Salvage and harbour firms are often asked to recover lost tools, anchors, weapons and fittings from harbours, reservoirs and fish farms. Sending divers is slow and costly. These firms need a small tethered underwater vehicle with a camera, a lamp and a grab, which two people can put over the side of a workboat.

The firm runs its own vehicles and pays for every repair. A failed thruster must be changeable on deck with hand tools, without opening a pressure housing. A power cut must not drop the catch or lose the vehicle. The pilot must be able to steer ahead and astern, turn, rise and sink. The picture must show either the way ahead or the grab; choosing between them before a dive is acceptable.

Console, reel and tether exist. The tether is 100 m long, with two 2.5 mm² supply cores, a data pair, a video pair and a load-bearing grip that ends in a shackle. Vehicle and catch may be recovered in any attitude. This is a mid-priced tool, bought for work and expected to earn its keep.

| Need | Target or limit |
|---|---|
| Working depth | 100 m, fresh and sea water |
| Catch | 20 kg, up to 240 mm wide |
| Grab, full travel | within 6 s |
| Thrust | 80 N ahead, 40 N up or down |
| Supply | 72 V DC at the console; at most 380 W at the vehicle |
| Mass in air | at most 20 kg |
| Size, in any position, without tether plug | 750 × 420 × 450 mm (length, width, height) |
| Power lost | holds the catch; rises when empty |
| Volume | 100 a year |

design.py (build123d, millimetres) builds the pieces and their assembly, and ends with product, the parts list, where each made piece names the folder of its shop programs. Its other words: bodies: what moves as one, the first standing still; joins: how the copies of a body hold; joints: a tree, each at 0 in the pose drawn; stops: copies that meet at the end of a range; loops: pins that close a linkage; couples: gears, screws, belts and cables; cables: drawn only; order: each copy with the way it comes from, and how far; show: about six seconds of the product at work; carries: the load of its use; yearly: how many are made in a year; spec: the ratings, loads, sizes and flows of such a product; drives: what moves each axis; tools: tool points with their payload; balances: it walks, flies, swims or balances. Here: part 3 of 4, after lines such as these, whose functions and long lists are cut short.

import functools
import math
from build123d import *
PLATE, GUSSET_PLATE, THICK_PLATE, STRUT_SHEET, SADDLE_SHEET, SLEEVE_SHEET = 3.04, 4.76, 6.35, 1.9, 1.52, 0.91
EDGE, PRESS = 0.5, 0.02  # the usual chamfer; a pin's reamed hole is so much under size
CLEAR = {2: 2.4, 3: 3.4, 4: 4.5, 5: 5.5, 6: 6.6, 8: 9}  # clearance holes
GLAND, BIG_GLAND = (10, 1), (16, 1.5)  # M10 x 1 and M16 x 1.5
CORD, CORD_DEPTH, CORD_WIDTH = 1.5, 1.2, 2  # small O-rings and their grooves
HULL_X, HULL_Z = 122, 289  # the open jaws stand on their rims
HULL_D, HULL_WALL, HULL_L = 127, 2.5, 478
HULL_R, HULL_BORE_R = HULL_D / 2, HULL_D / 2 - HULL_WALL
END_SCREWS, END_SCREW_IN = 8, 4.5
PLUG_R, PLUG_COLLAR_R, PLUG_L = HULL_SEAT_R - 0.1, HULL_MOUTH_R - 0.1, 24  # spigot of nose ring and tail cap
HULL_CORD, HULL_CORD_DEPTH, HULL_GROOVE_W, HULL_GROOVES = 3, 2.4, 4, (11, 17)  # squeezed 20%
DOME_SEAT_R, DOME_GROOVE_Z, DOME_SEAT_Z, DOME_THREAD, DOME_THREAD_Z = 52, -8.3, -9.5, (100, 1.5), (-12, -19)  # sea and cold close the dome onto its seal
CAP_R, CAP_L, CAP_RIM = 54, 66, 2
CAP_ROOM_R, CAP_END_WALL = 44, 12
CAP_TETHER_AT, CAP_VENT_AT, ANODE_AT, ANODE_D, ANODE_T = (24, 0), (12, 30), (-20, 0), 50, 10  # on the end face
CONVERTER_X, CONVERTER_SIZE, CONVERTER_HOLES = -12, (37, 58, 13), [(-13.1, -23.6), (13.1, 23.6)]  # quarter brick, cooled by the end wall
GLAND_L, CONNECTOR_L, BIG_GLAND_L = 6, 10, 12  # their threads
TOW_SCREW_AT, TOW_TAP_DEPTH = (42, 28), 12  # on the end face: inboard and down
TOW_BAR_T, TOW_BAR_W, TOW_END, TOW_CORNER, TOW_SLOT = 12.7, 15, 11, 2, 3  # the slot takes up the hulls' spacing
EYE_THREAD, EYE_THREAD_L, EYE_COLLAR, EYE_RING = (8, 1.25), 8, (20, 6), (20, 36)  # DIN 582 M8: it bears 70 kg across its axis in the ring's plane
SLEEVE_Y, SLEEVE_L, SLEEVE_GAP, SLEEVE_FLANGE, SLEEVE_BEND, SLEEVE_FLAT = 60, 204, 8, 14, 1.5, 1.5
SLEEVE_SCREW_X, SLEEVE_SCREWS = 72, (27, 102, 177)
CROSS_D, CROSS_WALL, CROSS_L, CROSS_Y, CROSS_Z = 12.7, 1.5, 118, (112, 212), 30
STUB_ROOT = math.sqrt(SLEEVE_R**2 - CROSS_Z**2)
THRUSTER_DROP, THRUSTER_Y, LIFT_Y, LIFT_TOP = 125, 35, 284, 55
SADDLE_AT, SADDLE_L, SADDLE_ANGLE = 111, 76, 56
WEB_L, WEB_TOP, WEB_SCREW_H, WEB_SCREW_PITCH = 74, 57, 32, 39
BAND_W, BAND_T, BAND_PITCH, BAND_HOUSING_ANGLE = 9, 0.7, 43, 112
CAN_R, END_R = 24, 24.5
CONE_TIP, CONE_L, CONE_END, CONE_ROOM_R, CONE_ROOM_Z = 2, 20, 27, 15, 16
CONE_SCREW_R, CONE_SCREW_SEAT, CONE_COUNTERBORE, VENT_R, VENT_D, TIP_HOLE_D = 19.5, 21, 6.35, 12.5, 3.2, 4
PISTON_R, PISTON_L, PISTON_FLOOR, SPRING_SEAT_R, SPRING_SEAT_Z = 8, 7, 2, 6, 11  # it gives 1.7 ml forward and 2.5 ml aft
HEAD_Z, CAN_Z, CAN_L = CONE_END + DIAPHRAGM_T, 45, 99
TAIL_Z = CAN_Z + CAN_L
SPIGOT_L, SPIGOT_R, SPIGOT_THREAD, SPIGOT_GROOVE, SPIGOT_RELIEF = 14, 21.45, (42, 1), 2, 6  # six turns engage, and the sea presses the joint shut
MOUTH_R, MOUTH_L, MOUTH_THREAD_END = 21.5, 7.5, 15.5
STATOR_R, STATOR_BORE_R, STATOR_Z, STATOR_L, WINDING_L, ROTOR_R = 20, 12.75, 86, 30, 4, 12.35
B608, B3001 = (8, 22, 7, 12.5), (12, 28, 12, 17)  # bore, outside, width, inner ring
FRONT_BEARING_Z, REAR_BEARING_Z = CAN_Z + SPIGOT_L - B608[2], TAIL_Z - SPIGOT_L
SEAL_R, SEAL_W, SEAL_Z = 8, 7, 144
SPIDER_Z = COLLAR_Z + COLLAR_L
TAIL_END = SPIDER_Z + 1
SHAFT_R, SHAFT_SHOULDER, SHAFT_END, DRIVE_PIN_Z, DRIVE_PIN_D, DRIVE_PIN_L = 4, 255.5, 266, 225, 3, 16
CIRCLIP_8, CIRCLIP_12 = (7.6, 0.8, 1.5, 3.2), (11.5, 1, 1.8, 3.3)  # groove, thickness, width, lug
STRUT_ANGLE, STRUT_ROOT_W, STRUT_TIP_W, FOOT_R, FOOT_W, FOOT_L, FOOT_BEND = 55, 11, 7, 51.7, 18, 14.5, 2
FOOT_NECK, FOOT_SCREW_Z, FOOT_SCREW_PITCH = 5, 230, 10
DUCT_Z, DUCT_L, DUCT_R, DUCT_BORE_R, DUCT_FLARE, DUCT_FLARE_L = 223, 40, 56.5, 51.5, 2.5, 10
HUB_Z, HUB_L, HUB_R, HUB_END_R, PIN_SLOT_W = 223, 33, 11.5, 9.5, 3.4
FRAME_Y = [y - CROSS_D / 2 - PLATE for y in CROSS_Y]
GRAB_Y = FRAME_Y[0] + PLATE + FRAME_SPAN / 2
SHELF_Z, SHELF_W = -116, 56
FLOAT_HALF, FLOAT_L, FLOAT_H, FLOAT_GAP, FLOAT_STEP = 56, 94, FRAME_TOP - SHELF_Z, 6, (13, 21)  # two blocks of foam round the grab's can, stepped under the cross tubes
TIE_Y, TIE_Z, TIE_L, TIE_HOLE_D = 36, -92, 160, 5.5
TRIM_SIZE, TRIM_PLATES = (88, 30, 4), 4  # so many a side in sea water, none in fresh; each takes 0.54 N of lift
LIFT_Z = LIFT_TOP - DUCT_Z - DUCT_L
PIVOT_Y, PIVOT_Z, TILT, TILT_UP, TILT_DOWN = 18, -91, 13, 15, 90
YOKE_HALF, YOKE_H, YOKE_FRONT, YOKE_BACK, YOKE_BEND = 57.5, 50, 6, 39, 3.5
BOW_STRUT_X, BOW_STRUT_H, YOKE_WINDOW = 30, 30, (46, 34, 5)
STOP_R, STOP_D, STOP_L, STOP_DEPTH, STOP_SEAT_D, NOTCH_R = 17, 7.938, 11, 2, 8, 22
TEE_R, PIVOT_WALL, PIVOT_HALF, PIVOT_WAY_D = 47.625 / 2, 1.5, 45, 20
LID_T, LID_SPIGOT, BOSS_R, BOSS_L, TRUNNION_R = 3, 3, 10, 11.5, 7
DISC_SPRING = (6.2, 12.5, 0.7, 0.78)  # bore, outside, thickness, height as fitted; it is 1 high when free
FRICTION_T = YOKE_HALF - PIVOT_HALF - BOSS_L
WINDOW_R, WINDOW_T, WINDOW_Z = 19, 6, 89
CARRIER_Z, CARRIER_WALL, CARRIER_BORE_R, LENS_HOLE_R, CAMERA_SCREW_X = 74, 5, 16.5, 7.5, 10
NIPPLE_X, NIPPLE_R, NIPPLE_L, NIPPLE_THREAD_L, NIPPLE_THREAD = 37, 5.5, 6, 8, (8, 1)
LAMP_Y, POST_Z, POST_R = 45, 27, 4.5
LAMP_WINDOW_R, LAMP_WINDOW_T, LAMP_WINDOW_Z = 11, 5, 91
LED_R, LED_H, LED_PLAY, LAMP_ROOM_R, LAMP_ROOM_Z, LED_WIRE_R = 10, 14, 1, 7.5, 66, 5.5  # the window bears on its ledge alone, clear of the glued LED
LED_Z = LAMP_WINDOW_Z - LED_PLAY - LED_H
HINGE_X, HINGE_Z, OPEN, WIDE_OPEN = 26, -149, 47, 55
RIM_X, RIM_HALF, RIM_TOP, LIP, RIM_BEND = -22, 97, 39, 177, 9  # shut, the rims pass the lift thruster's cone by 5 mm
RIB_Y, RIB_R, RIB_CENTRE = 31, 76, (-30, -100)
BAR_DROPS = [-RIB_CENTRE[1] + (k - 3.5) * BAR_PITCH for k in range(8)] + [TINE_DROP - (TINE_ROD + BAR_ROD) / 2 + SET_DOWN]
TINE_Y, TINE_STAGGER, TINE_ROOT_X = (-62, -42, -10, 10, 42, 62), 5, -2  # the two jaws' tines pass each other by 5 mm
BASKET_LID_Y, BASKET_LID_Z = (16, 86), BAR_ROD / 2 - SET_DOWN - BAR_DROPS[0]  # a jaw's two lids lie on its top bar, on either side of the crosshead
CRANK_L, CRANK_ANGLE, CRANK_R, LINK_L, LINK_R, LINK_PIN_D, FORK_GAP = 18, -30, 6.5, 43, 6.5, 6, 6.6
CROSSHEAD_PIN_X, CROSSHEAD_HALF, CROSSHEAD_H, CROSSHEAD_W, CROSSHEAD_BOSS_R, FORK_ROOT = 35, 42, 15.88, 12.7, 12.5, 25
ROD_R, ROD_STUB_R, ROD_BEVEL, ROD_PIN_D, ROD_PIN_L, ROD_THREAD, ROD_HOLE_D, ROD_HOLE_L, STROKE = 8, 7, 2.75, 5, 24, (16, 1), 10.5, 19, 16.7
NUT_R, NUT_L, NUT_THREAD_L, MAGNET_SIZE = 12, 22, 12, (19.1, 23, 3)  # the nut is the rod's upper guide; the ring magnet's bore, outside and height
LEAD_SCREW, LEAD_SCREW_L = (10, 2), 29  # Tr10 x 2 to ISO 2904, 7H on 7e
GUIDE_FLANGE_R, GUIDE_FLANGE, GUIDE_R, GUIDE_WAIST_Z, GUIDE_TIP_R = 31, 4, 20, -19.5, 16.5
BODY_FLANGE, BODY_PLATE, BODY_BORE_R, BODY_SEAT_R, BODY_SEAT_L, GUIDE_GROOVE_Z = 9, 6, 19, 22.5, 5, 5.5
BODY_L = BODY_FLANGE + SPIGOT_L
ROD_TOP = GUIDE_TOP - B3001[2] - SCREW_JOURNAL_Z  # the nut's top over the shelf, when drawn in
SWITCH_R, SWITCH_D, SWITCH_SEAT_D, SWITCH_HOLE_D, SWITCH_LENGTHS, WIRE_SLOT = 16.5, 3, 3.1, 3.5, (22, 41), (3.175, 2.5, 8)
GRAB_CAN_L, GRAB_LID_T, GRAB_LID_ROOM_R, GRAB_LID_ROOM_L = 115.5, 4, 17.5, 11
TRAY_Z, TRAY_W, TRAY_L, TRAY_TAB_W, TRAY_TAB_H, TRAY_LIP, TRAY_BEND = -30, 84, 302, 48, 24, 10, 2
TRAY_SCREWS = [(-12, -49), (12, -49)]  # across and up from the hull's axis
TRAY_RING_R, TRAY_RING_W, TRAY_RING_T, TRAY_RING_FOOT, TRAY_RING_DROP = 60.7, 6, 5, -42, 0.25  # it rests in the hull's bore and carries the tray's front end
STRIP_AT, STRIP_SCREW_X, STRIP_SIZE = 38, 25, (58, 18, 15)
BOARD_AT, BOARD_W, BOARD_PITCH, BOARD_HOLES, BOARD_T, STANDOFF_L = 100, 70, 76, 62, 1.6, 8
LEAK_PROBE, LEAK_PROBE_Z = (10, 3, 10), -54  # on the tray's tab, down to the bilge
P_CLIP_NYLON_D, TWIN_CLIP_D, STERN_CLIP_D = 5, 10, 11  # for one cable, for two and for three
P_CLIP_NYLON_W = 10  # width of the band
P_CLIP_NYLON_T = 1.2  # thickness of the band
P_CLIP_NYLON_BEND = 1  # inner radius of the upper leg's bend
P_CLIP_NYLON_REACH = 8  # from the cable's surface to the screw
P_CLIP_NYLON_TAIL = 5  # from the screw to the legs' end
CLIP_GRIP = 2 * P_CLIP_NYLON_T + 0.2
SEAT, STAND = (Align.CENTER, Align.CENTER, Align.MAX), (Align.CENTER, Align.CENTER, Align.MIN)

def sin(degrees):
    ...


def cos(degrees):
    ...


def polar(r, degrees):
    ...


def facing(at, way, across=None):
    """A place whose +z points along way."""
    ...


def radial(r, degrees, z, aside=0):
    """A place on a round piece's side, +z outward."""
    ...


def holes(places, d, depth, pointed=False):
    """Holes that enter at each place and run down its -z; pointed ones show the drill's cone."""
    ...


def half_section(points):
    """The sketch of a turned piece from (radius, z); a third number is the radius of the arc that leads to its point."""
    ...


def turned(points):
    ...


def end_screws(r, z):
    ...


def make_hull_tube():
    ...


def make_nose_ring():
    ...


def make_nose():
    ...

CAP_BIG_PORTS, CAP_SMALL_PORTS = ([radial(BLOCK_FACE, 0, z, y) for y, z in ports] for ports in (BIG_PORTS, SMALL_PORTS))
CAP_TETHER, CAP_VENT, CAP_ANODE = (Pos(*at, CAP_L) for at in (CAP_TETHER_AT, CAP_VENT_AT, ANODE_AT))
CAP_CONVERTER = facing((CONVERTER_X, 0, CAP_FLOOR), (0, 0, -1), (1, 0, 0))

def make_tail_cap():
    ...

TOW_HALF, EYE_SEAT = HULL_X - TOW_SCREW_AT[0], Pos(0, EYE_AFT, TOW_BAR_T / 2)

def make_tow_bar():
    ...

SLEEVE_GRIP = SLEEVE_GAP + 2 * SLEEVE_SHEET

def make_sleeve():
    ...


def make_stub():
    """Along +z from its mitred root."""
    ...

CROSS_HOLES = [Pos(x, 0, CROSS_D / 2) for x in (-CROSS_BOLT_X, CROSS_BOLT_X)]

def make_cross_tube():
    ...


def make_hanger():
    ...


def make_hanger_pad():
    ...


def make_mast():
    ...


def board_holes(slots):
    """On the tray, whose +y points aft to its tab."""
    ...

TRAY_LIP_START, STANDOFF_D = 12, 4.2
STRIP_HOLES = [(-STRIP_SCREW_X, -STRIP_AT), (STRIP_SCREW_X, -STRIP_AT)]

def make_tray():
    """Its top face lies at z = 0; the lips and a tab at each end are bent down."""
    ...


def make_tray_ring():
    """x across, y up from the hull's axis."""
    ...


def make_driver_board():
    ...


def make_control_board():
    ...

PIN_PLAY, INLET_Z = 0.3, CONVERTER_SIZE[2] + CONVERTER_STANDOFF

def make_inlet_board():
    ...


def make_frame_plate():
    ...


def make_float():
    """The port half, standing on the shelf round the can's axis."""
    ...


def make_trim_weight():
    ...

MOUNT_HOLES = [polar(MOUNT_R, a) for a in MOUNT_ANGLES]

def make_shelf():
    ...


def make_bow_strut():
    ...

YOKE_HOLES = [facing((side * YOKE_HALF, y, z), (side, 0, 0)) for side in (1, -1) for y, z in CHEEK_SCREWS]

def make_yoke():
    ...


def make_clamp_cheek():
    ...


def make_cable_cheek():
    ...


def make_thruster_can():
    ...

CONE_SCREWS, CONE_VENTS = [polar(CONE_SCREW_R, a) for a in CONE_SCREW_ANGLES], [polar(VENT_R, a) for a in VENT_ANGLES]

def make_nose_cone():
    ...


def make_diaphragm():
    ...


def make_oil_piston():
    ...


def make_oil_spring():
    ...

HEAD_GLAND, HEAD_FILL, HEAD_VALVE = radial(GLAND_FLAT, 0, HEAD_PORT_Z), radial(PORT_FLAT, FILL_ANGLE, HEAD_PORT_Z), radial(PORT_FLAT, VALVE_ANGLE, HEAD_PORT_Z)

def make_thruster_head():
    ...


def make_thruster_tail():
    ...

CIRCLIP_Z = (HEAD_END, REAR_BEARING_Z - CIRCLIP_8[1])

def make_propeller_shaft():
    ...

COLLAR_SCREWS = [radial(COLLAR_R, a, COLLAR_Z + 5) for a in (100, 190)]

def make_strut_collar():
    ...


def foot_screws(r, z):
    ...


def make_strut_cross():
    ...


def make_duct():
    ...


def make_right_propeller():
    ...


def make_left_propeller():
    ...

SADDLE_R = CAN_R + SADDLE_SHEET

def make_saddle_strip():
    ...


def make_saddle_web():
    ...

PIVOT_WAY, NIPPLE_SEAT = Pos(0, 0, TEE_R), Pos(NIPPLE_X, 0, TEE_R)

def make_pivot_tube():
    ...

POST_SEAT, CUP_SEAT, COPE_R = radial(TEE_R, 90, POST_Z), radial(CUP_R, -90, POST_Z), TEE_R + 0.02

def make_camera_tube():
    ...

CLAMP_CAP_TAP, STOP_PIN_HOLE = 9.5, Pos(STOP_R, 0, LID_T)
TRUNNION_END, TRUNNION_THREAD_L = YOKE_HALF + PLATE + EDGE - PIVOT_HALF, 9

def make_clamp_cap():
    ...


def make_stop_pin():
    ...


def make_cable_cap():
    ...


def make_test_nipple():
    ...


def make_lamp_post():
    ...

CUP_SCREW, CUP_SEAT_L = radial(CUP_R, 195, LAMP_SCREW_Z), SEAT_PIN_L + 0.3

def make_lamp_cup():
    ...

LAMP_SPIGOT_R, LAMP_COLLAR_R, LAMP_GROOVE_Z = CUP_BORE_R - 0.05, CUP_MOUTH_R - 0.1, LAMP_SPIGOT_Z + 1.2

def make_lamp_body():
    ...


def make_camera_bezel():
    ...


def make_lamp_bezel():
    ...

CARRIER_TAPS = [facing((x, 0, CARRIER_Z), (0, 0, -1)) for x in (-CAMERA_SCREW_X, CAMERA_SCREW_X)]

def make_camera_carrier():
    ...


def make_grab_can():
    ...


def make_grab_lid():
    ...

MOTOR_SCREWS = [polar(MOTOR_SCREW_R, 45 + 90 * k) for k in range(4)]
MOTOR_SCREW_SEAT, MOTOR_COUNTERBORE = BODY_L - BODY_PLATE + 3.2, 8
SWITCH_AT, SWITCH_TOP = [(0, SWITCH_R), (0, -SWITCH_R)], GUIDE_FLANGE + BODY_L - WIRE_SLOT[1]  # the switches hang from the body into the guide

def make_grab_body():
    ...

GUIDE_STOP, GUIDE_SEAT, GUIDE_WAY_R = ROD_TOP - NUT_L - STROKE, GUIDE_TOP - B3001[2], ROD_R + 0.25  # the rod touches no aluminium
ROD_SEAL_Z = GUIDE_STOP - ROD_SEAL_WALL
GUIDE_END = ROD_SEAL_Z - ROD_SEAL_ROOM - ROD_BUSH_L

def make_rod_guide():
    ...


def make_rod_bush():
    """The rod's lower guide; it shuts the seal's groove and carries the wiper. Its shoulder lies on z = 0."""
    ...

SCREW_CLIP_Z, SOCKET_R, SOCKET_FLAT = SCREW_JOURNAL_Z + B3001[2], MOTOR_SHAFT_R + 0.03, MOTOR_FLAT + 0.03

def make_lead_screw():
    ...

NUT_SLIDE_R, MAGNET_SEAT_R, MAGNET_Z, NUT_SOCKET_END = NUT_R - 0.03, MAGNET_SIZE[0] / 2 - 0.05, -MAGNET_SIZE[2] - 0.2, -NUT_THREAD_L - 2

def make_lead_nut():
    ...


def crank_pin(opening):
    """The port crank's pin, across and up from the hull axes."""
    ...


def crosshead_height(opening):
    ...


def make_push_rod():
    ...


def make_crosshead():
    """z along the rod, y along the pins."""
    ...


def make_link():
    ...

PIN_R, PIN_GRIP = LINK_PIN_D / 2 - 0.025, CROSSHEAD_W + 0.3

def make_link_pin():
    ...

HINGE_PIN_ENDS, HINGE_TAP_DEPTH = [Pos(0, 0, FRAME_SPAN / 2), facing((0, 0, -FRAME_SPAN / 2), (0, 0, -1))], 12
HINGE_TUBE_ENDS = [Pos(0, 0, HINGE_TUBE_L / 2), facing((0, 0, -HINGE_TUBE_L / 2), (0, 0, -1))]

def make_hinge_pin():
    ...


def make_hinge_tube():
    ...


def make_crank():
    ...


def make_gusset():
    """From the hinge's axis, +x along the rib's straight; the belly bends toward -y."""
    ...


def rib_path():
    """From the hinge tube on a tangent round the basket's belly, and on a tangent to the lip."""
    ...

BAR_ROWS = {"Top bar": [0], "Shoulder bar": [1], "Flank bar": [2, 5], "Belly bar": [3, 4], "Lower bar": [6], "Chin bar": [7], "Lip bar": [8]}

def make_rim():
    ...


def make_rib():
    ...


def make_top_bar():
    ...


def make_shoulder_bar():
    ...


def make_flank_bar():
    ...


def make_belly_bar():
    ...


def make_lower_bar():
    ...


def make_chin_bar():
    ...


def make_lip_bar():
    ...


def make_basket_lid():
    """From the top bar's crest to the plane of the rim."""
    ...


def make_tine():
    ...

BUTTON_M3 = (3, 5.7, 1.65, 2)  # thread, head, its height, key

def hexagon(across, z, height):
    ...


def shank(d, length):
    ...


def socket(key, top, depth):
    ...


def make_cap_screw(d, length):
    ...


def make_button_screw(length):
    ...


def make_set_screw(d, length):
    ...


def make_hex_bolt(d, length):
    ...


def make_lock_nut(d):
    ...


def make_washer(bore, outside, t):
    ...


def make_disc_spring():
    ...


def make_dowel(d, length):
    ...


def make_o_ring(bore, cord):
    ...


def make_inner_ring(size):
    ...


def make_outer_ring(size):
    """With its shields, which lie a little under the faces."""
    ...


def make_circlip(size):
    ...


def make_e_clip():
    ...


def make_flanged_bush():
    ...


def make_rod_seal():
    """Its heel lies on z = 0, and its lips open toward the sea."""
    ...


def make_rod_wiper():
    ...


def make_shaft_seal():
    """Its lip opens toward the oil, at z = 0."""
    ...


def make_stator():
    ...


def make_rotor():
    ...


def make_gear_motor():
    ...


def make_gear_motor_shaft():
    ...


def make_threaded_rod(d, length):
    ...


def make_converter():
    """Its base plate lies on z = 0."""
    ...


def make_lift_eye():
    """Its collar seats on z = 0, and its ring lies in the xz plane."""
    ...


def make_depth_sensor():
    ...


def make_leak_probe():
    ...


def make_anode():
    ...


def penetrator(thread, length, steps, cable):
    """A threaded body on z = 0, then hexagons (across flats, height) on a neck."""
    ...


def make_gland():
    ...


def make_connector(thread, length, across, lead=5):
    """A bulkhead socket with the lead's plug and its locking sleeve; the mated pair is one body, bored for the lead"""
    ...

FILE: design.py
def make_p_clip_nylon_band(d, thread=4):
    screw = d / 2 + P_CLIP_NYLON_REACH
    end = screw + P_CLIP_NYLON_TAIL
    r, b = d / 2 + P_CLIP_NYLON_T / 2, P_CLIP_NYLON_BEND + P_CLIP_NYLON_T / 2  # to the middle of the band: the loop, the upper leg's bend
    zl, zu = r + P_CLIP_NYLON_T / 2, 1.5 * P_CLIP_NYLON_T + 0.2
    fall = math.asin((zl - zu - b) / (r + b))
    xb = (r + b) * math.cos(fall)
    deg = math.degrees(fall)
    with BuildPart() as band:
        with BuildLine(Plane.XZ) as path:
            Line((end, P_CLIP_NYLON_T / 2), (0, P_CLIP_NYLON_T / 2))
            CenterArc((0, zl), r, -90, -270 - deg)
            CenterArc((xb, zu + b), b, 180 - deg, 90 + deg)
            Line((xb, zu), (end, zu))
        with BuildSketch(Plane(origin=(end, 0, P_CLIP_NYLON_T / 2), x_dir=(0, 1, 0), z_dir=(-1, 0, 0))):
            Rectangle(P_CLIP_NYLON_W, P_CLIP_NYLON_T)
        sweep(path=path.line)
        with Locations((screw, 0)):
            Cylinder(thread / 2 + 0.2, 10, mode=Mode.SUBTRACT)
        fillet(band.edges().filter_by(Axis.Z).group_by(Axis.X)[-1], 0.4 * P_CLIP_NYLON_W)  # the legs' rounded ends
    return band.part


def make_link_gland():
    return penetrator(BIG_GLAND, BIG_GLAND_L, [(19, 17), (17, 17), (13, 12)], 8)


def make_tether_socket():
    with BuildPart() as body:
        revolve(half_section([*shank(BIG_GLAND[0], BIG_GLAND_L), (7.5, 0), (7.5, 22), (6.5, 23), (0, 23)]), Axis.Z)
        add(hexagon(19, 0, 7))
        holes([Pos(*polar(4, 45 * k), 23) for k in range(8)], 2, 10)
    return body.part


def make_plug(thread, key):
    r = thread[0] / 2 + 2
    with BuildPart() as plug:
        revolve(half_section([*shank(thread[0], CAP_END_WALL), (r, 0), (r, 2.5), (r - EDGE, 3), (0, 3)]), Axis.Z)
        extrude(socket(key, 3, 5), amount=5, mode=Mode.SUBTRACT)
    return plug.part


def make_bleed_valve():
    with BuildPart() as valve:
        revolve(half_section([*shank(5, 5), (2.5, 0.5), (2.5, 10), (3.2, 10), (3.7, 11), (3.7, 21), (3, 22), (0, 22)]), Axis.Z)
        add(hexagon(8, 0, 5))
    return valve.part


def make_test_cap():
    with BuildPart() as cap:
        add(hexagon(13, 0, 12))
        Cylinder(4, NIPPLE_THREAD_L + 1, align=STAND, mode=Mode.SUBTRACT)
    return cap.part


def band_outline(out):
    """Round the can and over the saddle, which lies at +x."""
    corner = SADDLE_ANGLE / 2
    leaves = corner + math.degrees(math.acos(CAN_R / SADDLE_R))
    with BuildSketch() as outline:
        with BuildLine():
            ThreePointArc(polar(SADDLE_R + out, -corner), (SADDLE_R + out, 0), polar(SADDLE_R + out, corner))
            ThreePointArc(polar(CAN_R + out, leaves), (-CAN_R - out, 0), polar(CAN_R + out, -leaves))
            for side in (1, -1):
                Line(polar(SADDLE_R + out, side * corner), polar(CAN_R + out, side * leaves))
        make_face()
    return outline.sketch


def make_band_clamp():
    housing = radial(CAN_R + BAND_T / 2, BAND_HOUSING_ANGLE, 0)
    screw = housing * facing((-7, 0, 4.6), (-1, 0, 0))
    with BuildPart() as clamp:
        with BuildSketch():
            add(band_outline(BAND_T))
            add(band_outline(0), mode=Mode.SUBTRACT)
        extrude(amount=BAND_W / 2, both=True)
        with BuildSketch():  # the band's tail lies over it, from the housing to the saddle
            add(band_outline(2 * BAND_T))
            add(band_outline(BAND_T), mode=Mode.SUBTRACT)
            Polygon((0, 0), *[polar(3 * CAN_R, a) for a in (10, BAND_HOUSING_ANGLE)], align=None, mode=Mode.INTERSECT)
        extrude(amount=BAND_W / 2, both=True)
        with Locations(*[radial(CAN_R, a, 0) for a in range(14, 92, 6)]):
            Box(1.1, 5, 7, mode=Mode.SUBTRACT)  # the worm's slots
        with Locations(housing):
            Box(14, BAND_W + 2, 3, align=STAND)
        with Locations(screw):
            Cylinder(4.5, 14, align=SEAT)
            Cylinder(2.5, 3, align=STAND)
            add(hexagon(7, 1.5, 5))
        with Locations(screw * Pos(0, 0, 6.5)):
            Box(1.2, 9, 1.8, align=SEAT, mode=Mode.SUBTRACT)  # the head's slot
    return clamp.part


def make_camera():
    """Its board's front face lies on z = 0."""
    with BuildPart() as camera:
        revolve(half_section([(0, -5), (6, -5), (6, -1.6), (15, -1.6), (15, 0), (6, 0), (6, 8), (7, 8), (7, 13), (4, 13), (3, 12), (0, 12)]), Axis.Z)
        holes([Pos(x, 0) for x in (-CAMERA_SCREW_X, CAMERA_SCREW_X)], 2.2, 1.6)
    return camera.part


def make_led():
    return turned([(0, 0), (LED_R - EDGE, 0), (LED_R - 0.1, EDGE), (LED_R - 0.1, 1.6), (4, 1.6), (LED_R - 0.1, LED_H - 2), (LED_R - 0.1, LED_H), (0, LED_H)])


STRIP_POLES = (-15, -5, 5, 15)
STRIP_ENTRY_D = 6.5  # an entry takes two 2.5 mm2 cores, the converter's and the link's


def make_terminal_block():
    w, deep, high = STRIP_SIZE
    with BuildPart() as block:
        Box(w, deep, 3, align=STAND)
        Box(w - 18, deep, high, align=STAND)
        holes([Pos(x, 0, 3) for x, _ in STRIP_HOLES], CLEAR[3], 3)
        holes([Pos(x, y, high) for x in STRIP_POLES for y in (-4, 4)], 5, 3)
        holes([facing((x, side * deep / 2, high / 2), (0, side, 0)) for x in STRIP_POLES for side in (1, -1)], STRIP_ENTRY_D, 3)
    return block.part


# ---------------------------------------------------------------- Places

X, Y, Z = Vector(1, 0, 0), Vector(0, 1, 0), Vector(0, 0, 1)

SIDES, FLIP = (1, -1), Rot(180, 0, 0)  # port, starboard
LEVEL = Pos(0, 0, HULL_Z)
HULLS = [LEVEL * facing((side * HULL_X, 0, 0), Y, -side * X) for side in SIDES]
CAPS = [hull * Pos(0, 0, HULL_L) for hull in HULLS]
SLEEVES = [hull * Pos(0, 0, SLEEVE_Y) for hull in HULLS]
TRAYS = [LEVEL * Pos(side * HULL_X, HULL_L - PLUG_L, TRAY_Z) for side in SIDES]
BOARD_Z = STANDOFF_L - STRUT_SHEET
DRIVERS = [TRAYS[0] * Pos(0, -BOARD_AT - k * BOARD_PITCH, BOARD_Z) for k in range(3)]
CONTROL = TRAYS[1] * Pos(0, -BOARD_AT - BOARD_PITCH / 2, BOARD_Z)
BOARD_SEATS = [tray * Pos(*at, BOARD_Z) for tray, slots in zip(TRAYS, (3, 2)) for at in board_holes(slots)]
CROSS_TUBES = [LEVEL * Pos(0, y, z) * turn for z, turn in ((-CROSS_Z, FLIP), (CROSS_Z, Location())) for y in CROSS_Y]
STUBS = [hull * facing((STUB_ROOT, up * CROSS_Z, y), X, -up * Z) for hull in HULLS for up in SIDES for y in CROSS_Y]
CROSS_BOLTS = [tube * hole for tube in CROSS_TUBES for hole in CROSS_HOLES]
CLIPPED = (0, 2, 3)  # the lower cross bolts that hold a cable clip: starboard fore, starboard aft, port aft
CLIPS = [CROSS_BOLTS[k] * Rot(0, 0, 180 * (k % 2)) for k in CLIPPED]
PLAIN_BOLTS = [bolt for k, bolt in enumerate(CROSS_BOLTS) if k not in CLIPPED]
SLEEVE_BOLTS = [LEVEL * Pos(side * (HULL_X - SLEEVE_SCREW_X), SLEEVE_Y + y, SLEEVE_GRIP / 2) for side in SIDES for y in SLEEVE_SCREWS]
END_SCREW_SEATS = [hull * at for hull in HULLS for z in (END_SCREW_IN, HULL_L - END_SCREW_IN) for at in end_screws(HULL_R, z)]
# The cables of grab, camera head and starboard thruster pass the lift duct taut: from one clip at the stern, along the starboard hull, to clips beside the duct.
STERN_SCREW = 3 * END_SCREWS + 1
STERN_CLIP = END_SCREW_SEATS[STERN_SCREW]
HULL_SCREWS = [seat for seat in END_SCREW_SEATS if seat is not STERN_CLIP]
GRAB_CLIP = SLEEVE_BOLTS[-1] * Pos(0, 0, -SLEEVE_GRIP) * Rot(0, 180, 0)
SLEEVE_NUTS = [bolt * Pos(0, 0, -SLEEVE_GRIP - CLIP_GRIP * (bolt is SLEEVE_BOLTS[-1])) * FLIP for bolt in SLEEVE_BOLTS]
CONVERTER = CAPS[1] * CAP_CONVERTER
INLET = CONVERTER * Pos(0, 0, INLET_Z)
TOW_BAR = LEVEL * Pos(0, HULL_L + CAP_L, -TOW_SCREW_AT[1])
TRAY_FRONTS = [facing((x, -TRAY_L, z - TRAY_Z), -Y) for x, z in TRAY_SCREWS]

# A mount has +x toward its saddle and +y to port; a side thruster is rolled in it so that its gland points inboard.
THRUSTER_AXES = [LEVEL * facing((side * HULL_X, THRUSTER_Y, -THRUSTER_DROP), Y, Z) for side in SIDES] + [LEVEL * facing((0, LIFT_Y, LIFT_Z), Z, -Y)]
THRUSTERS = [axis * Rot(0, 0, roll) for axis, roll in zip(THRUSTER_AXES, (-45, 45, 170))]
SADDLES = [axis * Pos(0, 0, SADDLE_AT) * turn for axis, turn in zip(THRUSTER_AXES, (Location(), FLIP, FLIP))]
WEB = facing((0, -PLATE / 2, 0), Y, Z)
HANGERS = [saddle * Pos(0, -PLATE, 0) * WEB for saddle in SADDLES]
PADS = [LEVEL * facing((side * HULL_X, THRUSTER_Y + SADDLE_AT, 0), Y, -Z) for side in SIDES]
WEB_BOLTS = [saddle * facing((WEB_SCREW_H, PLATE / 2, z), Y) for saddle in SADDLES for z in (-WEB_SCREW_PITCH / 2, WEB_SCREW_PITCH / 2)]
STRUTS = Rot(0, 0, STRUT_ANGLE)
DUCT_SCREW_SEAT = math.sqrt(DUCT_R**2 - (FOOT_SCREW_PITCH - BUTTON_M3[1]) ** 2 / 4)
DUCT_NUTS = [STRUTS * at * FLIP for at in foot_screws(FOOT_R - STRUT_SHEET, FOOT_SCREW_Z)]

PIVOT = LEVEL * Pos(0, PIVOT_Y, PIVOT_Z)
CAMERA = PIVOT * facing((0, 0, 0), (0, -cos(TILT), -sin(TILT)), X)
LAMP = CAMERA * Pos(0, LAMP_Y, 0)
STOP_ANGLE = TILT - (TILT_DOWN - TILT_UP) / 2
CLAMP_CAP = PIVOT * facing((PIVOT_HALF, 0, 0), X, (0, *polar(1, STOP_ANGLE)))
CABLE_CAP = PIVOT * facing((-PIVOT_HALF, 0, 0), -X, Y)
CHEEKS = [PIVOT * facing((side * YOKE_HALF, 0, 0), side * X, Y) for side in SIDES]

CRANK_X, CRANK_Z = crank_pin(OPEN)
CROSSHEAD_Z = crosshead_height(OPEN)
ROD_OUT = crosshead_height(WIDE_OPEN) - CROSSHEAD_Z
GRAB = LEVEL * Pos(0, GRAB_Y, 0)
GUIDE = GRAB * Pos(0, 0, SHELF_Z)
BODY = GUIDE * Pos(0, 0, GUIDE_FLANGE)
GRAB_CAN = BODY * Pos(0, 0, BODY_FLANGE)
GRAB_LID = GRAB_CAN * Pos(0, 0, GRAB_CAN_L)
GEAR_MOTOR = BODY * Pos(0, 0, BODY_L) * FLIP
SCREW = GUIDE * Pos(0, 0, ROD_TOP)
ROD = SCREW * Pos(0, 0, -ROD_OUT)
HALVES = [GRAB, GRAB * Rot(0, 0, 180)]
UPRIGHT = Location(Plane.XZ)
TRIM_SEATS = [half * facing((FLOAT_HALF, 0, TIE_Z), X, Y) for half in HALVES]
TIES = [Pos(y, 0) for y in (-TIE_Y, TIE_Y)]
HINGES = [half * Pos(HINGE_X, 0, HINGE_Z) * UPRIGHT for half in HALVES]
JAWS = [half * Pos(HINGE_X, 0, HINGE_Z) * Rot(0, -OPEN, 0) for half in HALVES]
LINK_ANGLE = math.degrees(math.atan2(CRANK_Z - CROSSHEAD_Z, CRANK_X - CROSSHEAD_PIN_X))
LINK_EYES = [half * Pos(x, 0, z) * UPRIGHT for half in HALVES for x, z in ((CROSSHEAD_PIN_X, CROSSHEAD_Z), (CRANK_X, CRANK_Z))]


def up(z):
    return Pos(0, 0, z)


def put(piece, places, *within):
    """Copies of a piece at each place, or at each spot within each place."""
    return [place * spot * piece for place in places for spot in within or [Location()]]


def loop_of(d):
    """A P-clip's place, from its screw."""
    return Pos(-d / 2 - P_CLIP_NYLON_REACH, 0)


def bars(name):
    return [up(-BAR_DROPS[row]) for row in BAR_ROWS[name]]


if __name__ == "__main__":
    gland, connector, bush, can_seal = make_gland(), make_connector(GLAND, CONNECTOR_L, 14), make_flanged_bush(), make_o_ring(40.5, CORD)
    m3x8, m3x10, m3x12, m4x12 = (make_cap_screw(*size) for size in ((3, 8), (3, 10), (3, 12), (4, 12)))
    m3_nut, m4_nut, m4_set_screw = make_lock_nut(3), make_lock_nut(4), make_set_screw(4, 5)
    seal_at = SPIGOT_GROOVE + CORD_WIDTH / 2
    assembly = Compound(children=[
        *put(make_frame_plate(), [LEVEL * Pos(0, y + PLATE, 0) * UPRIGHT for y in FRAME_Y]),  # Frame plate
        GUIDE * up(-THICK_PLATE) * make_shelf(),  # Shelf-1
        *put(make_cross_tube(), CROSS_TUBES),  # Cross tube
        *put(make_bow_strut(), [PIVOT * facing((x - PLATE / 2, YOKE_BACK, 0), X, Y) for x in (BOW_STRUT_X, -BOW_STRUT_X)]),  # Bow strut
        PIVOT * make_yoke(),  # Yoke-1
        HANGERS[2] * make_mast(),  # Mast-1
        *put(make_sleeve(), SLEEVES),  # Sleeve
        *put(make_stub(), STUBS),  # Stub
        *put(make_hanger_pad(), PADS),  # Hanger pad
        *put(make_hanger(), HANGERS[:2]),  # Hanger
        *put(make_cap_screw(4, 20), PLAIN_BOLTS),  # Cross bolt
        *put(make_p_clip_nylon_band(P_CLIP_NYLON_D), CLIPS[::2], loop_of(P_CLIP_NYLON_D)),  # Cable clip
        CLIPS[1] * loop_of(TWIN_CLIP_D) * make_p_clip_nylon_band(TWIN_CLIP_D),  # Twin clip-1
        *put(make_cap_screw(4, 22), CLIPS, up(CLIP_GRIP)),  # Clip bolt
        *put(m4_nut, CROSS_BOLTS, up(-CROSS_D) * FLIP),  # Cross nut
        *put(make_cap_screw(3, 18), SLEEVE_BOLTS),  # Sleeve screw
        *put(m3_nut, SLEEVE_NUTS),  # Sleeve nut
        GRAB_CLIP * loop_of(P_CLIP_NYLON_D) * make_p_clip_nylon_band(P_CLIP_NYLON_D, 3),  # Grab clip-1
        STERN_CLIP * loop_of(STERN_CLIP_D) * make_p_clip_nylon_band(STERN_CLIP_D, 3),  # Stern clip-1
        STERN_CLIP * up(CLIP_GRIP) * m3x10,  # Stern clip screw-1
        *put(make_hull_tube(), [HULLS[0], HULLS[1] * Rot(0, 0, 180)]),  # Hull tube
        *put(make_nose_ring(), HULLS),  # Nose ring
        *put(make_o_ring(99, HULL_CORD), HULLS, up(DOME_GROOVE_Z + HULL_GROOVE_W / 2)),  # Dome seal
        *put(make_nose(), HULLS),  # Nose
        *put(make_tail_cap(), CAPS),  # Tail cap
        *put(make_o_ring(118, HULL_CORD), HULLS, *[up(end + way * (z + HULL_GROOVE_W / 2)) for end, way in ((0, 1), (HULL_L, -1)) for z in HULL_GROOVES]),  # Hull seal
        *put(m3x8, HULL_SCREWS),  # Hull screw
        CAPS[0] * CAP_BIG_PORTS[0] * make_connector(BIG_GLAND, BIG_GLAND_L, 19, 8),  # Link connector-1
        CAPS[1] * CAP_BIG_PORTS[1] * make_link_gland(),  # Link gland-1
        CAPS[0] * CAP_BIG_PORTS[1] * make_connector(BIG_GLAND, BIG_GLAND_L, 19),  # Big connector-1
        CAPS[1] * CAP_BIG_PORTS[0] * make_depth_sensor(),  # Depth sensor-1
        CAPS[0] * CAP_TETHER * make_plug(BIG_GLAND, 8),  # Blanking plug-1
        CAPS[1] * CAP_TETHER * make_tether_socket(),  # Tether socket-1
        CONVERTER * make_converter(),  # Converter-1
        INLET * make_inlet_board(),  # Inlet board-1
        *put(make_cap_screw(3, 25), [INLET * Pos(*at, BOARD_T) for at in CONVERTER_HOLES]),  # Converter screw
        *put(make_anode(), CAPS, CAP_ANODE),  # Anode
        *put(make_cap_screw(5, 16), CAPS, CAP_ANODE * up(ANODE_T)),  # Anode screw
        *put(make_leak_probe(), TRAYS, Pos(0, -STRUT_SHEET, LEAK_PROBE_Z - TRAY_Z)),  # Leak probe
        CAPS[0] * CAP_SMALL_PORTS[0] * connector,  # Lift connector-1
        CAPS[0] * CAP_SMALL_PORTS[1] * connector,  # Lead connector-1
        CAPS[1] * CAP_SMALL_PORTS[0] * connector,  # Grab connector-1
        CAPS[1] * CAP_SMALL_PORTS[1] * connector,  # Head connector-1
        *put(make_plug(GLAND, 5), CAPS, CAP_VENT),  # Vent plug
        TOW_BAR * make_tow_bar(),  # Tow bar-1
        *put(make_cap_screw(6, 25), [TOW_BAR * facing((side * TOW_HALF, TOW_BAR_W, 0), Y, X) for side in SIDES]),  # Tow screw
        TOW_BAR * EYE_SEAT * Rot(0, 0, 90) * make_lift_eye(),  # Lift eye-1
        TOW_BAR * EYE_SEAT * up(-TOW_BAR_T) * FLIP * make_hex_bolt(8, 20),  # Eye bolt-1
        *put(make_tray(), TRAYS),  # Tray
        *put(m4x12, TRAYS, *[facing((x, -STRUT_SHEET, z - TRAY_Z), -Y) for x, z in TRAY_SCREWS]),  # Tray screw
        *put(make_tray_ring(), TRAYS, Pos(0, -TRAY_L, -TRAY_Z) * UPRIGHT),  # Tray ring
        *put(make_cap_screw(4, 14), TRAYS, *[at * up(TRAY_RING_T) for at in TRAY_FRONTS]),  # Ring screw
        *put(m4_nut, TRAYS, *[at * up(-STRUT_SHEET) * FLIP for at in TRAY_FRONTS]),  # Ring nut
        *put(make_washer(3, STANDOFF_D, STANDOFF_L), BOARD_SEATS, up(-STANDOFF_L)),  # Standoff
        *put(make_driver_board(), DRIVERS),  # Driver board
        CONTROL * make_control_board(),  # Control board-1
        *put(make_cap_screw(3, 6), BOARD_SEATS, up(BOARD_T)),  # Board screw
        *put(make_terminal_block(), TRAYS, Pos(0, -STRIP_AT)),  # Terminal block
        *put(m3x10, TRAYS, *[Pos(*at, 3) for at in STRIP_HOLES]),  # Terminal screw
        *put(m3_nut, TRAYS, *[Pos(*at, -STRUT_SHEET) * FLIP for at in STRIP_HOLES]),  # Terminal nut
        *put(make_thruster_tail(), THRUSTERS),  # Thruster tail
        *put(make_shaft_seal(), THRUSTERS, up(SEAL_Z)),  # Shaft seal
        *put(bush, THRUSTERS, up(TAIL_END)),  # Tail bush
        *put(make_propeller_shaft(), THRUSTERS),  # Propeller shaft
        *put(make_rotor(), THRUSTERS, up(STATOR_Z)),  # Rotor
        *put(make_circlip(CIRCLIP_8), THRUSTERS, *map(up, CIRCLIP_Z)),  # Shaft circlip
        *put(make_inner_ring(B608), THRUSTERS, up(FRONT_BEARING_Z), up(REAR_BEARING_Z)),  # Shaft bearing inner ring
        *put(make_outer_ring(B608), THRUSTERS, up(FRONT_BEARING_Z), up(REAR_BEARING_Z)),  # Shaft bearing outer ring
        *put(make_thruster_can(), THRUSTERS),  # Thruster can
        *put(make_stator(), THRUSTERS, up(STATOR_Z)),  # Stator
        *put(can_seal, THRUSTERS, up(CAN_Z + seal_at), up(TAIL_Z - seal_at)),  # Can seal
        *put(make_thruster_head(), THRUSTERS),  # Thruster head
        *put(gland, THRUSTERS, HEAD_GLAND),  # Thruster gland
        *put(make_washer(4.1, 8, 1), THRUSTERS, HEAD_FILL),  # Fill seal
        *put(make_cap_screw(4, 6), THRUSTERS, HEAD_FILL * up(1)),  # Fill screw
        *put(make_bleed_valve(), THRUSTERS, HEAD_VALVE),  # Bleed valve
        *put(make_diaphragm(), THRUSTERS, up(CONE_END)),  # Diaphragm
        *put(make_oil_piston(), THRUSTERS, up(CONE_END)),  # Oil piston
        *put(make_oil_spring(), THRUSTERS, up(SPRING_SEAT_Z)),  # Oil spring
        *put(make_nose_cone(), THRUSTERS),  # Nose cone
        *put(m3x12, THRUSTERS, *[Pos(*at, CONE_SCREW_SEAT) * FLIP for at in CONE_SCREWS]),  # Cone screw
        *put(make_strut_collar(), THRUSTERS),  # Strut collar
        *put(make_strut_cross(), THRUSTERS, STRUTS * up(SPIDER_Z)),  # Strut cross
        *put(m4_set_screw, THRUSTERS, *[at * up(0.97) for at in COLLAR_SCREWS]),  # Collar screw
        *put(make_duct(), THRUSTERS, STRUTS * up(DUCT_Z)),  # Duct
        *put(make_button_screw(12), THRUSTERS, *[STRUTS * at for at in foot_screws(DUCT_SCREW_SEAT, FOOT_SCREW_Z)]),  # Duct screw
        *put(m3_nut, THRUSTERS, *DUCT_NUTS),  # Duct nut
        *put(make_dowel(DRIVE_PIN_D, DRIVE_PIN_L), THRUSTERS, radial(-DRIVE_PIN_L / 2, 0, DRIVE_PIN_Z)),  # Drive pin
        *put(make_right_propeller(), THRUSTERS[::2], up(HUB_Z)),  # Right propeller
        THRUSTERS[1] * up(HUB_Z) * make_left_propeller(),  # Left propeller-1
        *put(make_washer(6.4, 12, 1.6), THRUSTERS, up(HUB_Z + HUB_L)),  # Propeller washer
        *put(make_lock_nut(6), THRUSTERS, up(HUB_Z + HUB_L + 1.6)),  # Propeller nut
        *put(make_saddle_strip(), SADDLES),  # Saddle strip
        *put(make_saddle_web(), SADDLES, WEB),  # Saddle web
        *put(make_band_clamp(), SADDLES, up(-BAND_PITCH / 2), up(BAND_PITCH / 2)),  # Band clamp
        *put(m4x12, WEB_BOLTS),  # Saddle screw
        *put(m4_nut, WEB_BOLTS, up(-2 * PLATE) * FLIP),  # Saddle nut
        CAMERA * make_pivot_tube(),  # Pivot tube-1
        CAMERA * make_camera_tube(),  # Camera tube-1
        CLAMP_CAP * make_clamp_cap(),  # Clamp cap-1
        CABLE_CAP * make_cable_cap(),  # Cable cap-1
        CLAMP_CAP * STOP_PIN_HOLE * up(-STOP_DEPTH) * make_stop_pin(),  # Stop pin-1
        CAMERA * NIPPLE_SEAT * make_test_nipple(),  # Test nipple-1
        CAMERA * NIPPLE_SEAT * up(NIPPLE_L) * make_test_cap(),  # Test cap-1
        CAMERA * POST_SEAT * make_lamp_post(),  # Lamp post-1
        LAMP * make_lamp_cup(),  # Lamp cup-1
        LAMP * make_lamp_body(),  # Lamp body-1
        LAMP * up(LAMP_GROOVE_Z + CORD_WIDTH / 2) * make_o_ring(18.5, CORD),  # Cup seal-1
        LAMP * CUP_SCREW * make_set_screw(3, 5),  # Lamp screw-1
        LAMP * up(LED_Z) * make_led(),  # LED-1
        LAMP * up(LAMP_WINDOW_Z) * make_dowel(2 * LAMP_WINDOW_R, LAMP_WINDOW_T),  # Lamp window-1
        LAMP * up(LAMP_WINDOW_Z + 1 + CORD_WIDTH / 2) * make_o_ring(21.5, CORD),  # Lamp seal-1
        LAMP * make_lamp_bezel(),  # Lamp bezel-1
        CAMERA * make_camera_carrier(),  # Camera carrier-1
        CAMERA * up(CARRIER_Z) * make_camera(),  # Camera-1
        *put(make_cap_screw(2, 6), [CAMERA * at * up(1.6) for at in CARRIER_TAPS]),  # Camera screw
        CAMERA * up(WINDOW_Z) * make_dowel(2 * WINDOW_R, WINDOW_T),  # Camera window-1
        CAMERA * up(WINDOW_Z + 1 + CORD_WIDTH / 2) * make_o_ring(37.5, CORD),  # Window seal-1
        CAMERA * make_camera_bezel(),  # Camera bezel-1
        CABLE_CAP * up(TRUNNION_END) * gland,  # Camera gland-1
        CLAMP_CAP * up(BOSS_L) * make_washer(6.4, 2 * BOSS_R, FRICTION_T),  # Friction washer-1
        CHEEKS[0] * make_clamp_cheek(),  # Clamp cheek-1
        CHEEKS[1] * make_cable_cheek(),  # Cable cheek-1
        CHEEKS[0] * up(PLATE) * make_disc_spring(),  # Disc spring-1
        CHEEKS[0] * up(PLATE + DISC_SPRING[3]) * make_hex_bolt(6, 12),  # Tilt bolt-1
        *put(m4x12, [PIVOT * at * up(PLATE) for at in YOKE_HOLES]),  # Cheek screw
        *put(m4_nut, [PIVOT * at * up(-PLATE) * FLIP for at in YOKE_HOLES]),  # Cheek nut
        GUIDE * make_rod_guide(),  # Rod guide-1
        GUIDE * up(ROD_SEAL_Z) * FLIP * make_rod_seal(),  # Rod seal-1
        GUIDE * up(GUIDE_END) * make_rod_bush(),  # Rod bush-1
        GUIDE * up(GUIDE_END) * make_rod_wiper(),  # Rod wiper-1
        GUIDE * up(GUIDE_GROOVE_Z + CORD_WIDTH / 2) * make_o_ring(42.5, CORD),  # Guide seal-1
        GUIDE * Pos(*SWITCH_AT[0], SWITCH_TOP) * FLIP * make_dowel(SWITCH_D, SWITCH_LENGTHS[0]),  # Open switch-1
        GUIDE * Pos(*SWITCH_AT[1], SWITCH_TOP) * FLIP * make_dowel(SWITCH_D, SWITCH_LENGTHS[1]),  # Shut switch-1
        ROD * make_push_rod(),  # Push rod-1
        ROD * Rot(0, 0, -360 * ROD_OUT / LEAD_SCREW[1]) * make_lead_nut(),  # Lead nut-1
        ROD * up(MAGNET_Z) * make_washer(*MAGNET_SIZE),  # Magnet-1
        SCREW * make_lead_screw(),  # Lead screw-1
        GUIDE * up(GUIDE_SEAT) * make_inner_ring(B3001),  # Screw bearing inner ring-1
        GUIDE * up(GUIDE_SEAT) * make_outer_ring(B3001),  # Screw bearing outer ring-1
        SCREW * up(SCREW_CLIP_Z) * make_circlip(CIRCLIP_12),  # Screw circlip-1
        BODY * make_grab_body(),  # Grab body-1
        GEAR_MOTOR * make_gear_motor(),  # Gear motor-1
        GEAR_MOTOR * make_gear_motor_shaft(),  # Gear motor shaft-1
        *put(m3x8, [BODY * Pos(*at, MOTOR_SCREW_SEAT) * FLIP for at in MOTOR_SCREWS]),  # Motor screw
        GRAB_CAN * make_grab_can(),  # Grab can-1
        *put(can_seal, [GRAB_CAN * up(seal_at), GRAB_LID * up(-seal_at)]),  # Can seal
        GRAB_LID * make_grab_lid(),  # Grab lid-1
        GRAB_LID * up(GRAB_LID_T) * gland,  # Grab gland-1
        *put(make_cap_screw(4, 18), [GUIDE * Pos(*at, -THICK_PLATE) * FLIP for at in MOUNT_HOLES]),  # Mount screw
        *put(make_float(), HALVES, up(SHELF_Z)),  # Float
        *put(make_trim_weight(), TRIM_SEATS, *[up(k * PLATE) for k in range(TRIM_PLATES)]),  # Trim weight
        *put(make_threaded_rod(4, TIE_L), [TRIM_SEATS[0] * up(TIE_L / 2 - FLOAT_HALF)], *TIES),  # Tie rod
        *put(m4_nut, TRIM_SEATS, *[tie * up(TRIM_PLATES * PLATE) for tie in TIES]),  # Tie nut
        GRAB * up(CROSSHEAD_Z) * make_crosshead(),  # Crosshead-1
        GRAB * up(CROSSHEAD_Z) * UPRIGHT * up(-ROD_PIN_L / 2) * make_dowel(ROD_PIN_D, ROD_PIN_L),  # Crosshead pin-1
        *put(make_link(), LINK_EYES[::2], Rot(0, 0, LINK_ANGLE) * up(-THICK_PLATE / 2)),  # Link
        *put(make_link_pin(), LINK_EYES, up(CROSSHEAD_W / 2)),  # Link pin
        *put(make_e_clip(), LINK_EYES, up(CROSSHEAD_W / 2 - PIN_GRIP - 0.75) * Rot(0, 0, 180)),  # Link clip
        *put(make_hinge_pin(), HINGES),  # Hinge pin
        *put(make_hex_bolt(5, 12), HINGES, *[end * up(PLATE) for end in HINGE_PIN_ENDS]),  # Hinge bolt
        *put(make_hinge_tube(), HINGES),  # Hinge tube
        *put(bush, HINGES, *HINGE_TUBE_ENDS),  # Hinge bush
        *put(make_crank(), JAWS, *[UPRIGHT * Rot(0, 0, CRANK_ANGLE) * up(z) for z in (FORK_GAP / 2, -FORK_GAP / 2 - PLATE)]),  # Crank

        *put(make_rib(), JAWS, *[Pos(0, y, 0) * UPRIGHT for y in (-RIB_Y, RIB_Y)]),  # Rib
        *put(make_gusset(), JAWS, *[Pos(0, y, 0) * UPRIGHT * Rot(0, 0, rib_path()[1]) * up(-GUSSET_PLATE / 2) for y in (-RIB_Y, RIB_Y)]),  # Gusset
        *put(make_rim(), JAWS, facing((RIM_X, 0, 0), X, Y)),  # Rim
        *put(make_top_bar(), JAWS, *bars("Top bar")),  # Top bar
        *put(make_basket_lid(), JAWS, up(BASKET_LID_Z), up(BASKET_LID_Z + SLEEVE_SHEET) * FLIP),  # Basket lid
        *put(make_shoulder_bar(), JAWS, *bars("Shoulder bar")),  # Shoulder bar
        *put(make_flank_bar(), JAWS, *bars("Flank bar")),  # Flank bar
        *put(make_belly_bar(), JAWS, *bars("Belly bar")),  # Belly bar
        *put(make_lower_bar(), JAWS, *bars("Lower bar")),  # Lower bar
        *put(make_chin_bar(), JAWS, *bars("Chin bar")),  # Chin bar
        *put(make_lip_bar(), JAWS, *bars("Lip bar")),  # Lip bar
        *put(make_tine(), JAWS, *[Pos(0, y + TINE_STAGGER, 0) * UPRIGHT for y in TINE_Y]),  # Tine
    ])


# ---------------------------------------------------------------- Product

SS304, SS316, ALU, BRONZE = "stainless steel 304", "stainless steel 316", "aluminium 6061-T6", "phosphor bronze"
PE = "HDPE"
YELLOW, GREEN, BLACK, GREY = "#f5a800 paint", "#0cb04a paint", "black plastic", "#59615f anodised aluminium"
PAINTED_OVER = {**dict.fromkeys(("Cross bolt", "Clip bolt", "Cross nut", "Sleeve screw", "Sleeve nut", "Saddle screw", "Saddle nut", "Tilt bolt", "Cheek screw", "Cheek nut"), YELLOW),
                **dict.fromkeys(("Duct screw", "Duct nut", "Collar screw"), "black paint")}


def made(material, finish, *names):
    return {name: {"folder": name.lower().replace(" ", "_"), "material": material, "finish": finish} for name in names}


def bought(sold_as, *names, **facts):
    return {name: {"bought": sold_as, **facts} for name in names}


def fastener(sold_as, *names):
    return {name: {"bought": sold_as, "material": SS316, "finish": PAINTED_OVER.get(name, "stainless steel")} for name in names}


def thread(male, size, start, end):
    start, end = ([0, 0, at] if isinstance(at, (int, float)) else list(at) for at in (start, end))
    return {"male": male, "d": size[0], "pitch": size[1], "from": start, "to": end}


def spigot_thread(shoulder, way):
    return thread(True, SPIGOT_THREAD, shoulder + way * SPIGOT_L, shoulder + way * (SPIGOT_RELIEF + 2))


def can_threads(start, end):
    return [thread(False, SPIGOT_THREAD, face + way * (MOUTH_L + EDGE), face + way * MOUTH_THREAD_END) for face, way in ((start, 1), (end, -1))]


def fitting(sold_as, size, length, grams, *names, finish="stainless steel"):
    return bought(sold_as, *names, material=SS316, finish=finish, grams=grams, threads=[thread(True, size, 0, -length)])


def o_ring(size, *names):
    return bought(f"ORING {size}", *names, material="rubber NBR", finish="black rubber")


THRUSTER_MOTOR = "frameless brushless motor 40 x 30, bore 8, 24 V 4 A, 0.35 N m at 2000 rpm"
GRAB_MOTOR = "brushed DC motor with planetary gearbox, 36 round, 8 mm D shaft, 27 to 1, 24 V 1.2 A, 0.9 N m at 140 rpm, 200 rpm free, stall torque 3 N m"
SCREW_BEARING = "double-row angular contact ball bearing 3001, 12 x 28 x 12, static load 4.5 kN"
HALL_PROBE = "two-wire Hall sensor in a potted tube {} x {}, 5 V, switched by 8 mT at its tip"
SMALL_CONNECTOR = "underwater power connector M10 x 1 with face seal, screen contact and keyed plug, {} poles, 24 V 7 A, 20 bar"
pieces = {
    **made(SS304, YELLOW, "Frame plate", "Shelf", "Cross tube", "Bow strut", "Yoke", "Mast", "Trim weight", "Sleeve", "Stub", "Hanger pad", "Hanger", "Saddle strip", "Saddle web", "Clamp cheek", "Cable cheek",
           "Pivot tube", "Camera tube", "Clamp cap", "Cable cap", "Stop pin", "Test nipple", "Lamp post", "Lamp cup", "Hinge tube", "Crank", "Rim", *BAR_ROWS, "Tine", "Basket lid"),
    **made("stainless steel 2205", YELLOW, "Rib", "Gusset"),  # duplex: it yields at 450 MPa
    **made(SS304, "black paint", "Strut collar", "Strut cross"),
    **made("aluminium A356", YELLOW, "Right propeller", "Left propeller"),
    **made(SS316, "stainless steel", "Propeller shaft", "Lead screw", "Push rod", "Link pin", "Hinge pin"),
    **made(SS316, YELLOW, "Crosshead"),
    **made(SS304, "stainless steel", "Oil spring"),
    **made(BRONZE, "bronze", "Lead nut", "Link"),
    **made(ALU, GREEN, "Hull tube"),
    **made(ALU, GREY, "Thruster tail", "Thruster can", "Thruster head", "Rod guide", "Grab body", "Grab can", "Grab lid"),
    **made(ALU, "#8c9092 anodised aluminium", "Nose cone", "Lamp body", "Lamp bezel"),
    **made("aluminium 5052-H32", "aluminium", "Tray"),
    **made(ALU, "#1c1d1f anodised aluminium", "Tail cap", "Nose ring", "Tow bar"),
    **made(PE, BLACK, "Nose", "Duct"),
    **made("acetal (POM)", BLACK, "Camera bezel", "Camera carrier", "Oil piston", "Rod bush", "Tray ring"),
    **made("foam", "#f5a800 plastic", "Float"),  # rigid closed-cell PVC, 130 g a litre, crushed at 30 bar
    **made("rubber NBR", "black rubber", "Diaphragm"),
    **made("FR4", "green", "Driver board", "Control board", "Inlet board"),
    **fastener("ISO4762 M2x6", "Camera screw"),
    **fastener("ISO4762 M3x6", "Board screw"),
    **fastener("ISO4762 M3x8", "Hull screw", "Motor screw"),
    **fastener("ISO4762 M3x10", "Stern clip screw", "Terminal screw"),
    **fastener("ISO4762 M3x12", "Cone screw"),
    **fastener("ISO7380 M3x12", "Duct screw"),
    **fastener("ISO4762 M3x18", "Sleeve screw"),
    **fastener("ISO4762 M3x25", "Converter screw"),
    **fastener("ISO4762 M4x6", "Fill screw"),
    **fastener("ISO4762 M4x12", "Tray screw", "Saddle screw", "Cheek screw"),
    **fastener("ISO4762 M4x14", "Ring screw"),
    **fastener("ISO4762 M4x18", "Mount screw"),
    **fastener("ISO4762 M4x20", "Cross bolt"),
    **fastener("ISO4762 M4x22", "Clip bolt"),
    **fastener("ISO4762 M5x16", "Anode screw"),
    **fastener("ISO4762 M6x25", "Tow screw"),
    **fastener(f"ROD M4x{TIE_L}", "Tie rod"),
    **fastener("ISO4017 M5x12", "Hinge bolt"),
    **fastener("ISO4017 M6x12", "Tilt bolt"),
    **fastener("ISO4017 M8x20", "Eye bolt"),
    **fastener("ISO4026 M3x5", "Lamp screw"),
    **fastener("ISO4026 M4x5", "Collar screw"),
    **fastener("ISO10511 M3", "Sleeve nut", "Terminal nut", "Duct nut"),
    **fastener("ISO10511 M4", "Cross nut", "Saddle nut", "Cheek nut", "Tie nut", "Ring nut"),
    **fastener("ISO7040 M6", "Propeller nut"),
    **fastener("ISO7089 M6", "Propeller washer"),
    **fastener("ISO2338 3x16", "Drive pin"),
    **fastener("DIN6799 5", "Link clip"),
    **bought("grooved pin ISO 8740 5 x 24, stainless", "Crosshead pin", material=SS316, finish="stainless steel", grams=3.7),
    **bought("nylon P-clip 5 mm, 10 wide, M4, black", "Cable clip", material="pa6", finish=BLACK, grams=0.6, flexible=True),
    **bought("nylon P-clip 5 mm, 10 wide, M3, black", "Grab clip", material="pa6", finish=BLACK, grams=0.6, flexible=True),
    **bought("nylon P-clip 10 mm, 10 wide, M4, black", "Twin clip", material="pa6", finish=BLACK, grams=0.9, flexible=True),
    **bought("nylon P-clip 11 mm, 10 wide, M3, black", "Stern clip", material="pa6", finish=BLACK, grams=1, flexible=True),
    **bought("STANDOFF M3x8", "Standoff"),
    **bought("neodymium ring magnet 23 x 19 x 3, magnetised along its axis", "Magnet", material="neodymium", finish="nickel", grams=2.9),
    **bought("BEARING 608", "Shaft bearing inner ring", "Shaft bearing outer ring"),
    **bought(SCREW_BEARING, "Screw bearing inner ring", material="bearing steel 100Cr6", finish="steel", grams=10),
    **bought(SCREW_BEARING, "Screw bearing outer ring", material="bearing steel 100Cr6", finish="steel", grams=21),
    **bought("shaft circlip DIN 471 8 x 0.8, groove 7.6 x 0.9", "Shaft circlip", material="spring steel", finish="blackened spring steel", grams=0.24, flexible=True),
    **bought("shaft circlip DIN 471 12 x 1, groove 11.5 x 1.1", "Screw circlip", material="spring steel", finish="blackened spring steel", grams=0.5),
    **bought("flanged plain bush 8 x 10 x 7.5, flange 15, for use under water", "Tail bush", "Hinge bush", material="filled PPS, takes up 0.1% of water", finish="dark grey plastic", grams=0.6),
    **bought("rotary shaft seal 8 x 16 x 7, type A, nbr", "Shaft seal", material="rubber NBR", finish="black rubber", grams=2.5),
    **bought("hydraulic rod seal 16 x 24 x 5, polyurethane u-cup, 400 bar", "Rod seal", material="polyurethane 93 shore a", finish="blue rubber", grams=1.2),
    **bought("rod wiper 16 x 22 x 3, nbr, snap-in", "Rod wiper", material="rubber NBR", finish="black rubber", grams=0.5),
    **bought("zinc disc anode 50 x 10, for M5", "Anode", material="zinc", finish="zinc", grams=138),
    **bought("flat sealing ring 4 x 8 x 1, polyamide, for M4", "Fill seal", material="PA6", finish="white plastic", grams=0.04),
    **bought("stainless disc spring 12.5 x 6.2 x 0.7, free height 1, 660 N", "Disc spring", material="stainless spring steel 301", finish=YELLOW, grams=0.5),
    **bought("fibre friction washer 6.4 x 20 x 1", "Friction washer", material="phenolic laminate", finish="dark grey plastic", grams=0.4),
    **o_ring("118x3", "Hull seal"), **o_ring("99x3", "Dome seal"), **o_ring("40.5x1.5", "Can seal"), **o_ring("37.5x1.5", "Window seal"),
    **o_ring("42.5x1.5", "Guide seal"), **o_ring("21.5x1.5", "Lamp seal"), **o_ring("18.5x1.5", "Cup seal"),
    **fitting("cable gland M10 x 1 with face seal and screen contact, cable 5 mm, 20 bar", GLAND, GLAND_L, 19, "Thruster gland", "Camera gland", "Grab gland"),
    # No two leads have the same plug, so none fits another's socket
    **fitting(SMALL_CONNECTOR.format(3), GLAND, CONNECTOR_L, 20, "Lead connector"),
    **fitting(SMALL_CONNECTOR.format(4), GLAND, CONNECTOR_L, 20, "Lift connector"),
    **fitting(SMALL_CONNECTOR.format(5), GLAND, CONNECTOR_L, 20, "Grab connector"),
    **fitting(SMALL_CONNECTOR.format(6), GLAND, CONNECTOR_L, 20, "Head connector"),
    **fitting("underwater power connector M16 x 1.5 with face seal, screen contact and keyed plug, 3 poles, 24 V 10 A, 20 bar", BIG_GLAND, BIG_GLAND_L, 46, "Big connector"),
    **fitting("cable gland M16 x 1.5, long body, with face seal, cable 8 mm, 20 bar", BIG_GLAND, BIG_GLAND_L, 72, "Link gland", finish="blackened steel"),
    **fitting("underwater power connector M16 x 1.5 with face seal and keyed plug, 4 poles, 24 V 20 A, 20 bar", BIG_GLAND, BIG_GLAND_L, 48, "Link connector"),
    **fitting("underwater power socket M16 x 1.5 with face seal, 8 poles, 100 V 12 A, keyed, 20 bar", BIG_GLAND, BIG_GLAND_L, 45, "Tether socket"),
    **fitting("depth sensor M16 x 1.5 with face seal, 0 to 30 bar, I2C, 3.3 V", BIG_GLAND, BIG_GLAND_L, 30, "Depth sensor"),
    **fitting("blanking plug M16 x 1.5 with face seal, hexagon socket 8", BIG_GLAND, CAP_END_WALL, 24, "Blanking plug"),
    **fitting("vent plug M10 x 1 with face seal, hexagon socket 5", GLAND, CAP_END_WALL, 10, "Vent plug"),
    **fitting("bleed valve M5 with face seal and cap", (5, 0.8), 5, 7, "Bleed valve"),
    **bought("ring nut DIN582 M8, 140 kg, stainless A4", "Lift eye", material=SS316, finish="stainless steel", grams=42, threads=[thread(False, EYE_THREAD, 0, EYE_THREAD_L)]),
    **bought("sealing cap nut M8 x 1", "Test cap", material=SS316, finish=YELLOW, grams=10, threads=[thread(False, NIPPLE_THREAD, 0, NIPPLE_THREAD_L + 1)]),
    **bought("worm-drive hose clamp 40 to 60 x 9", "Band clamp", material=SS316, finish="stainless steel", grams=20),
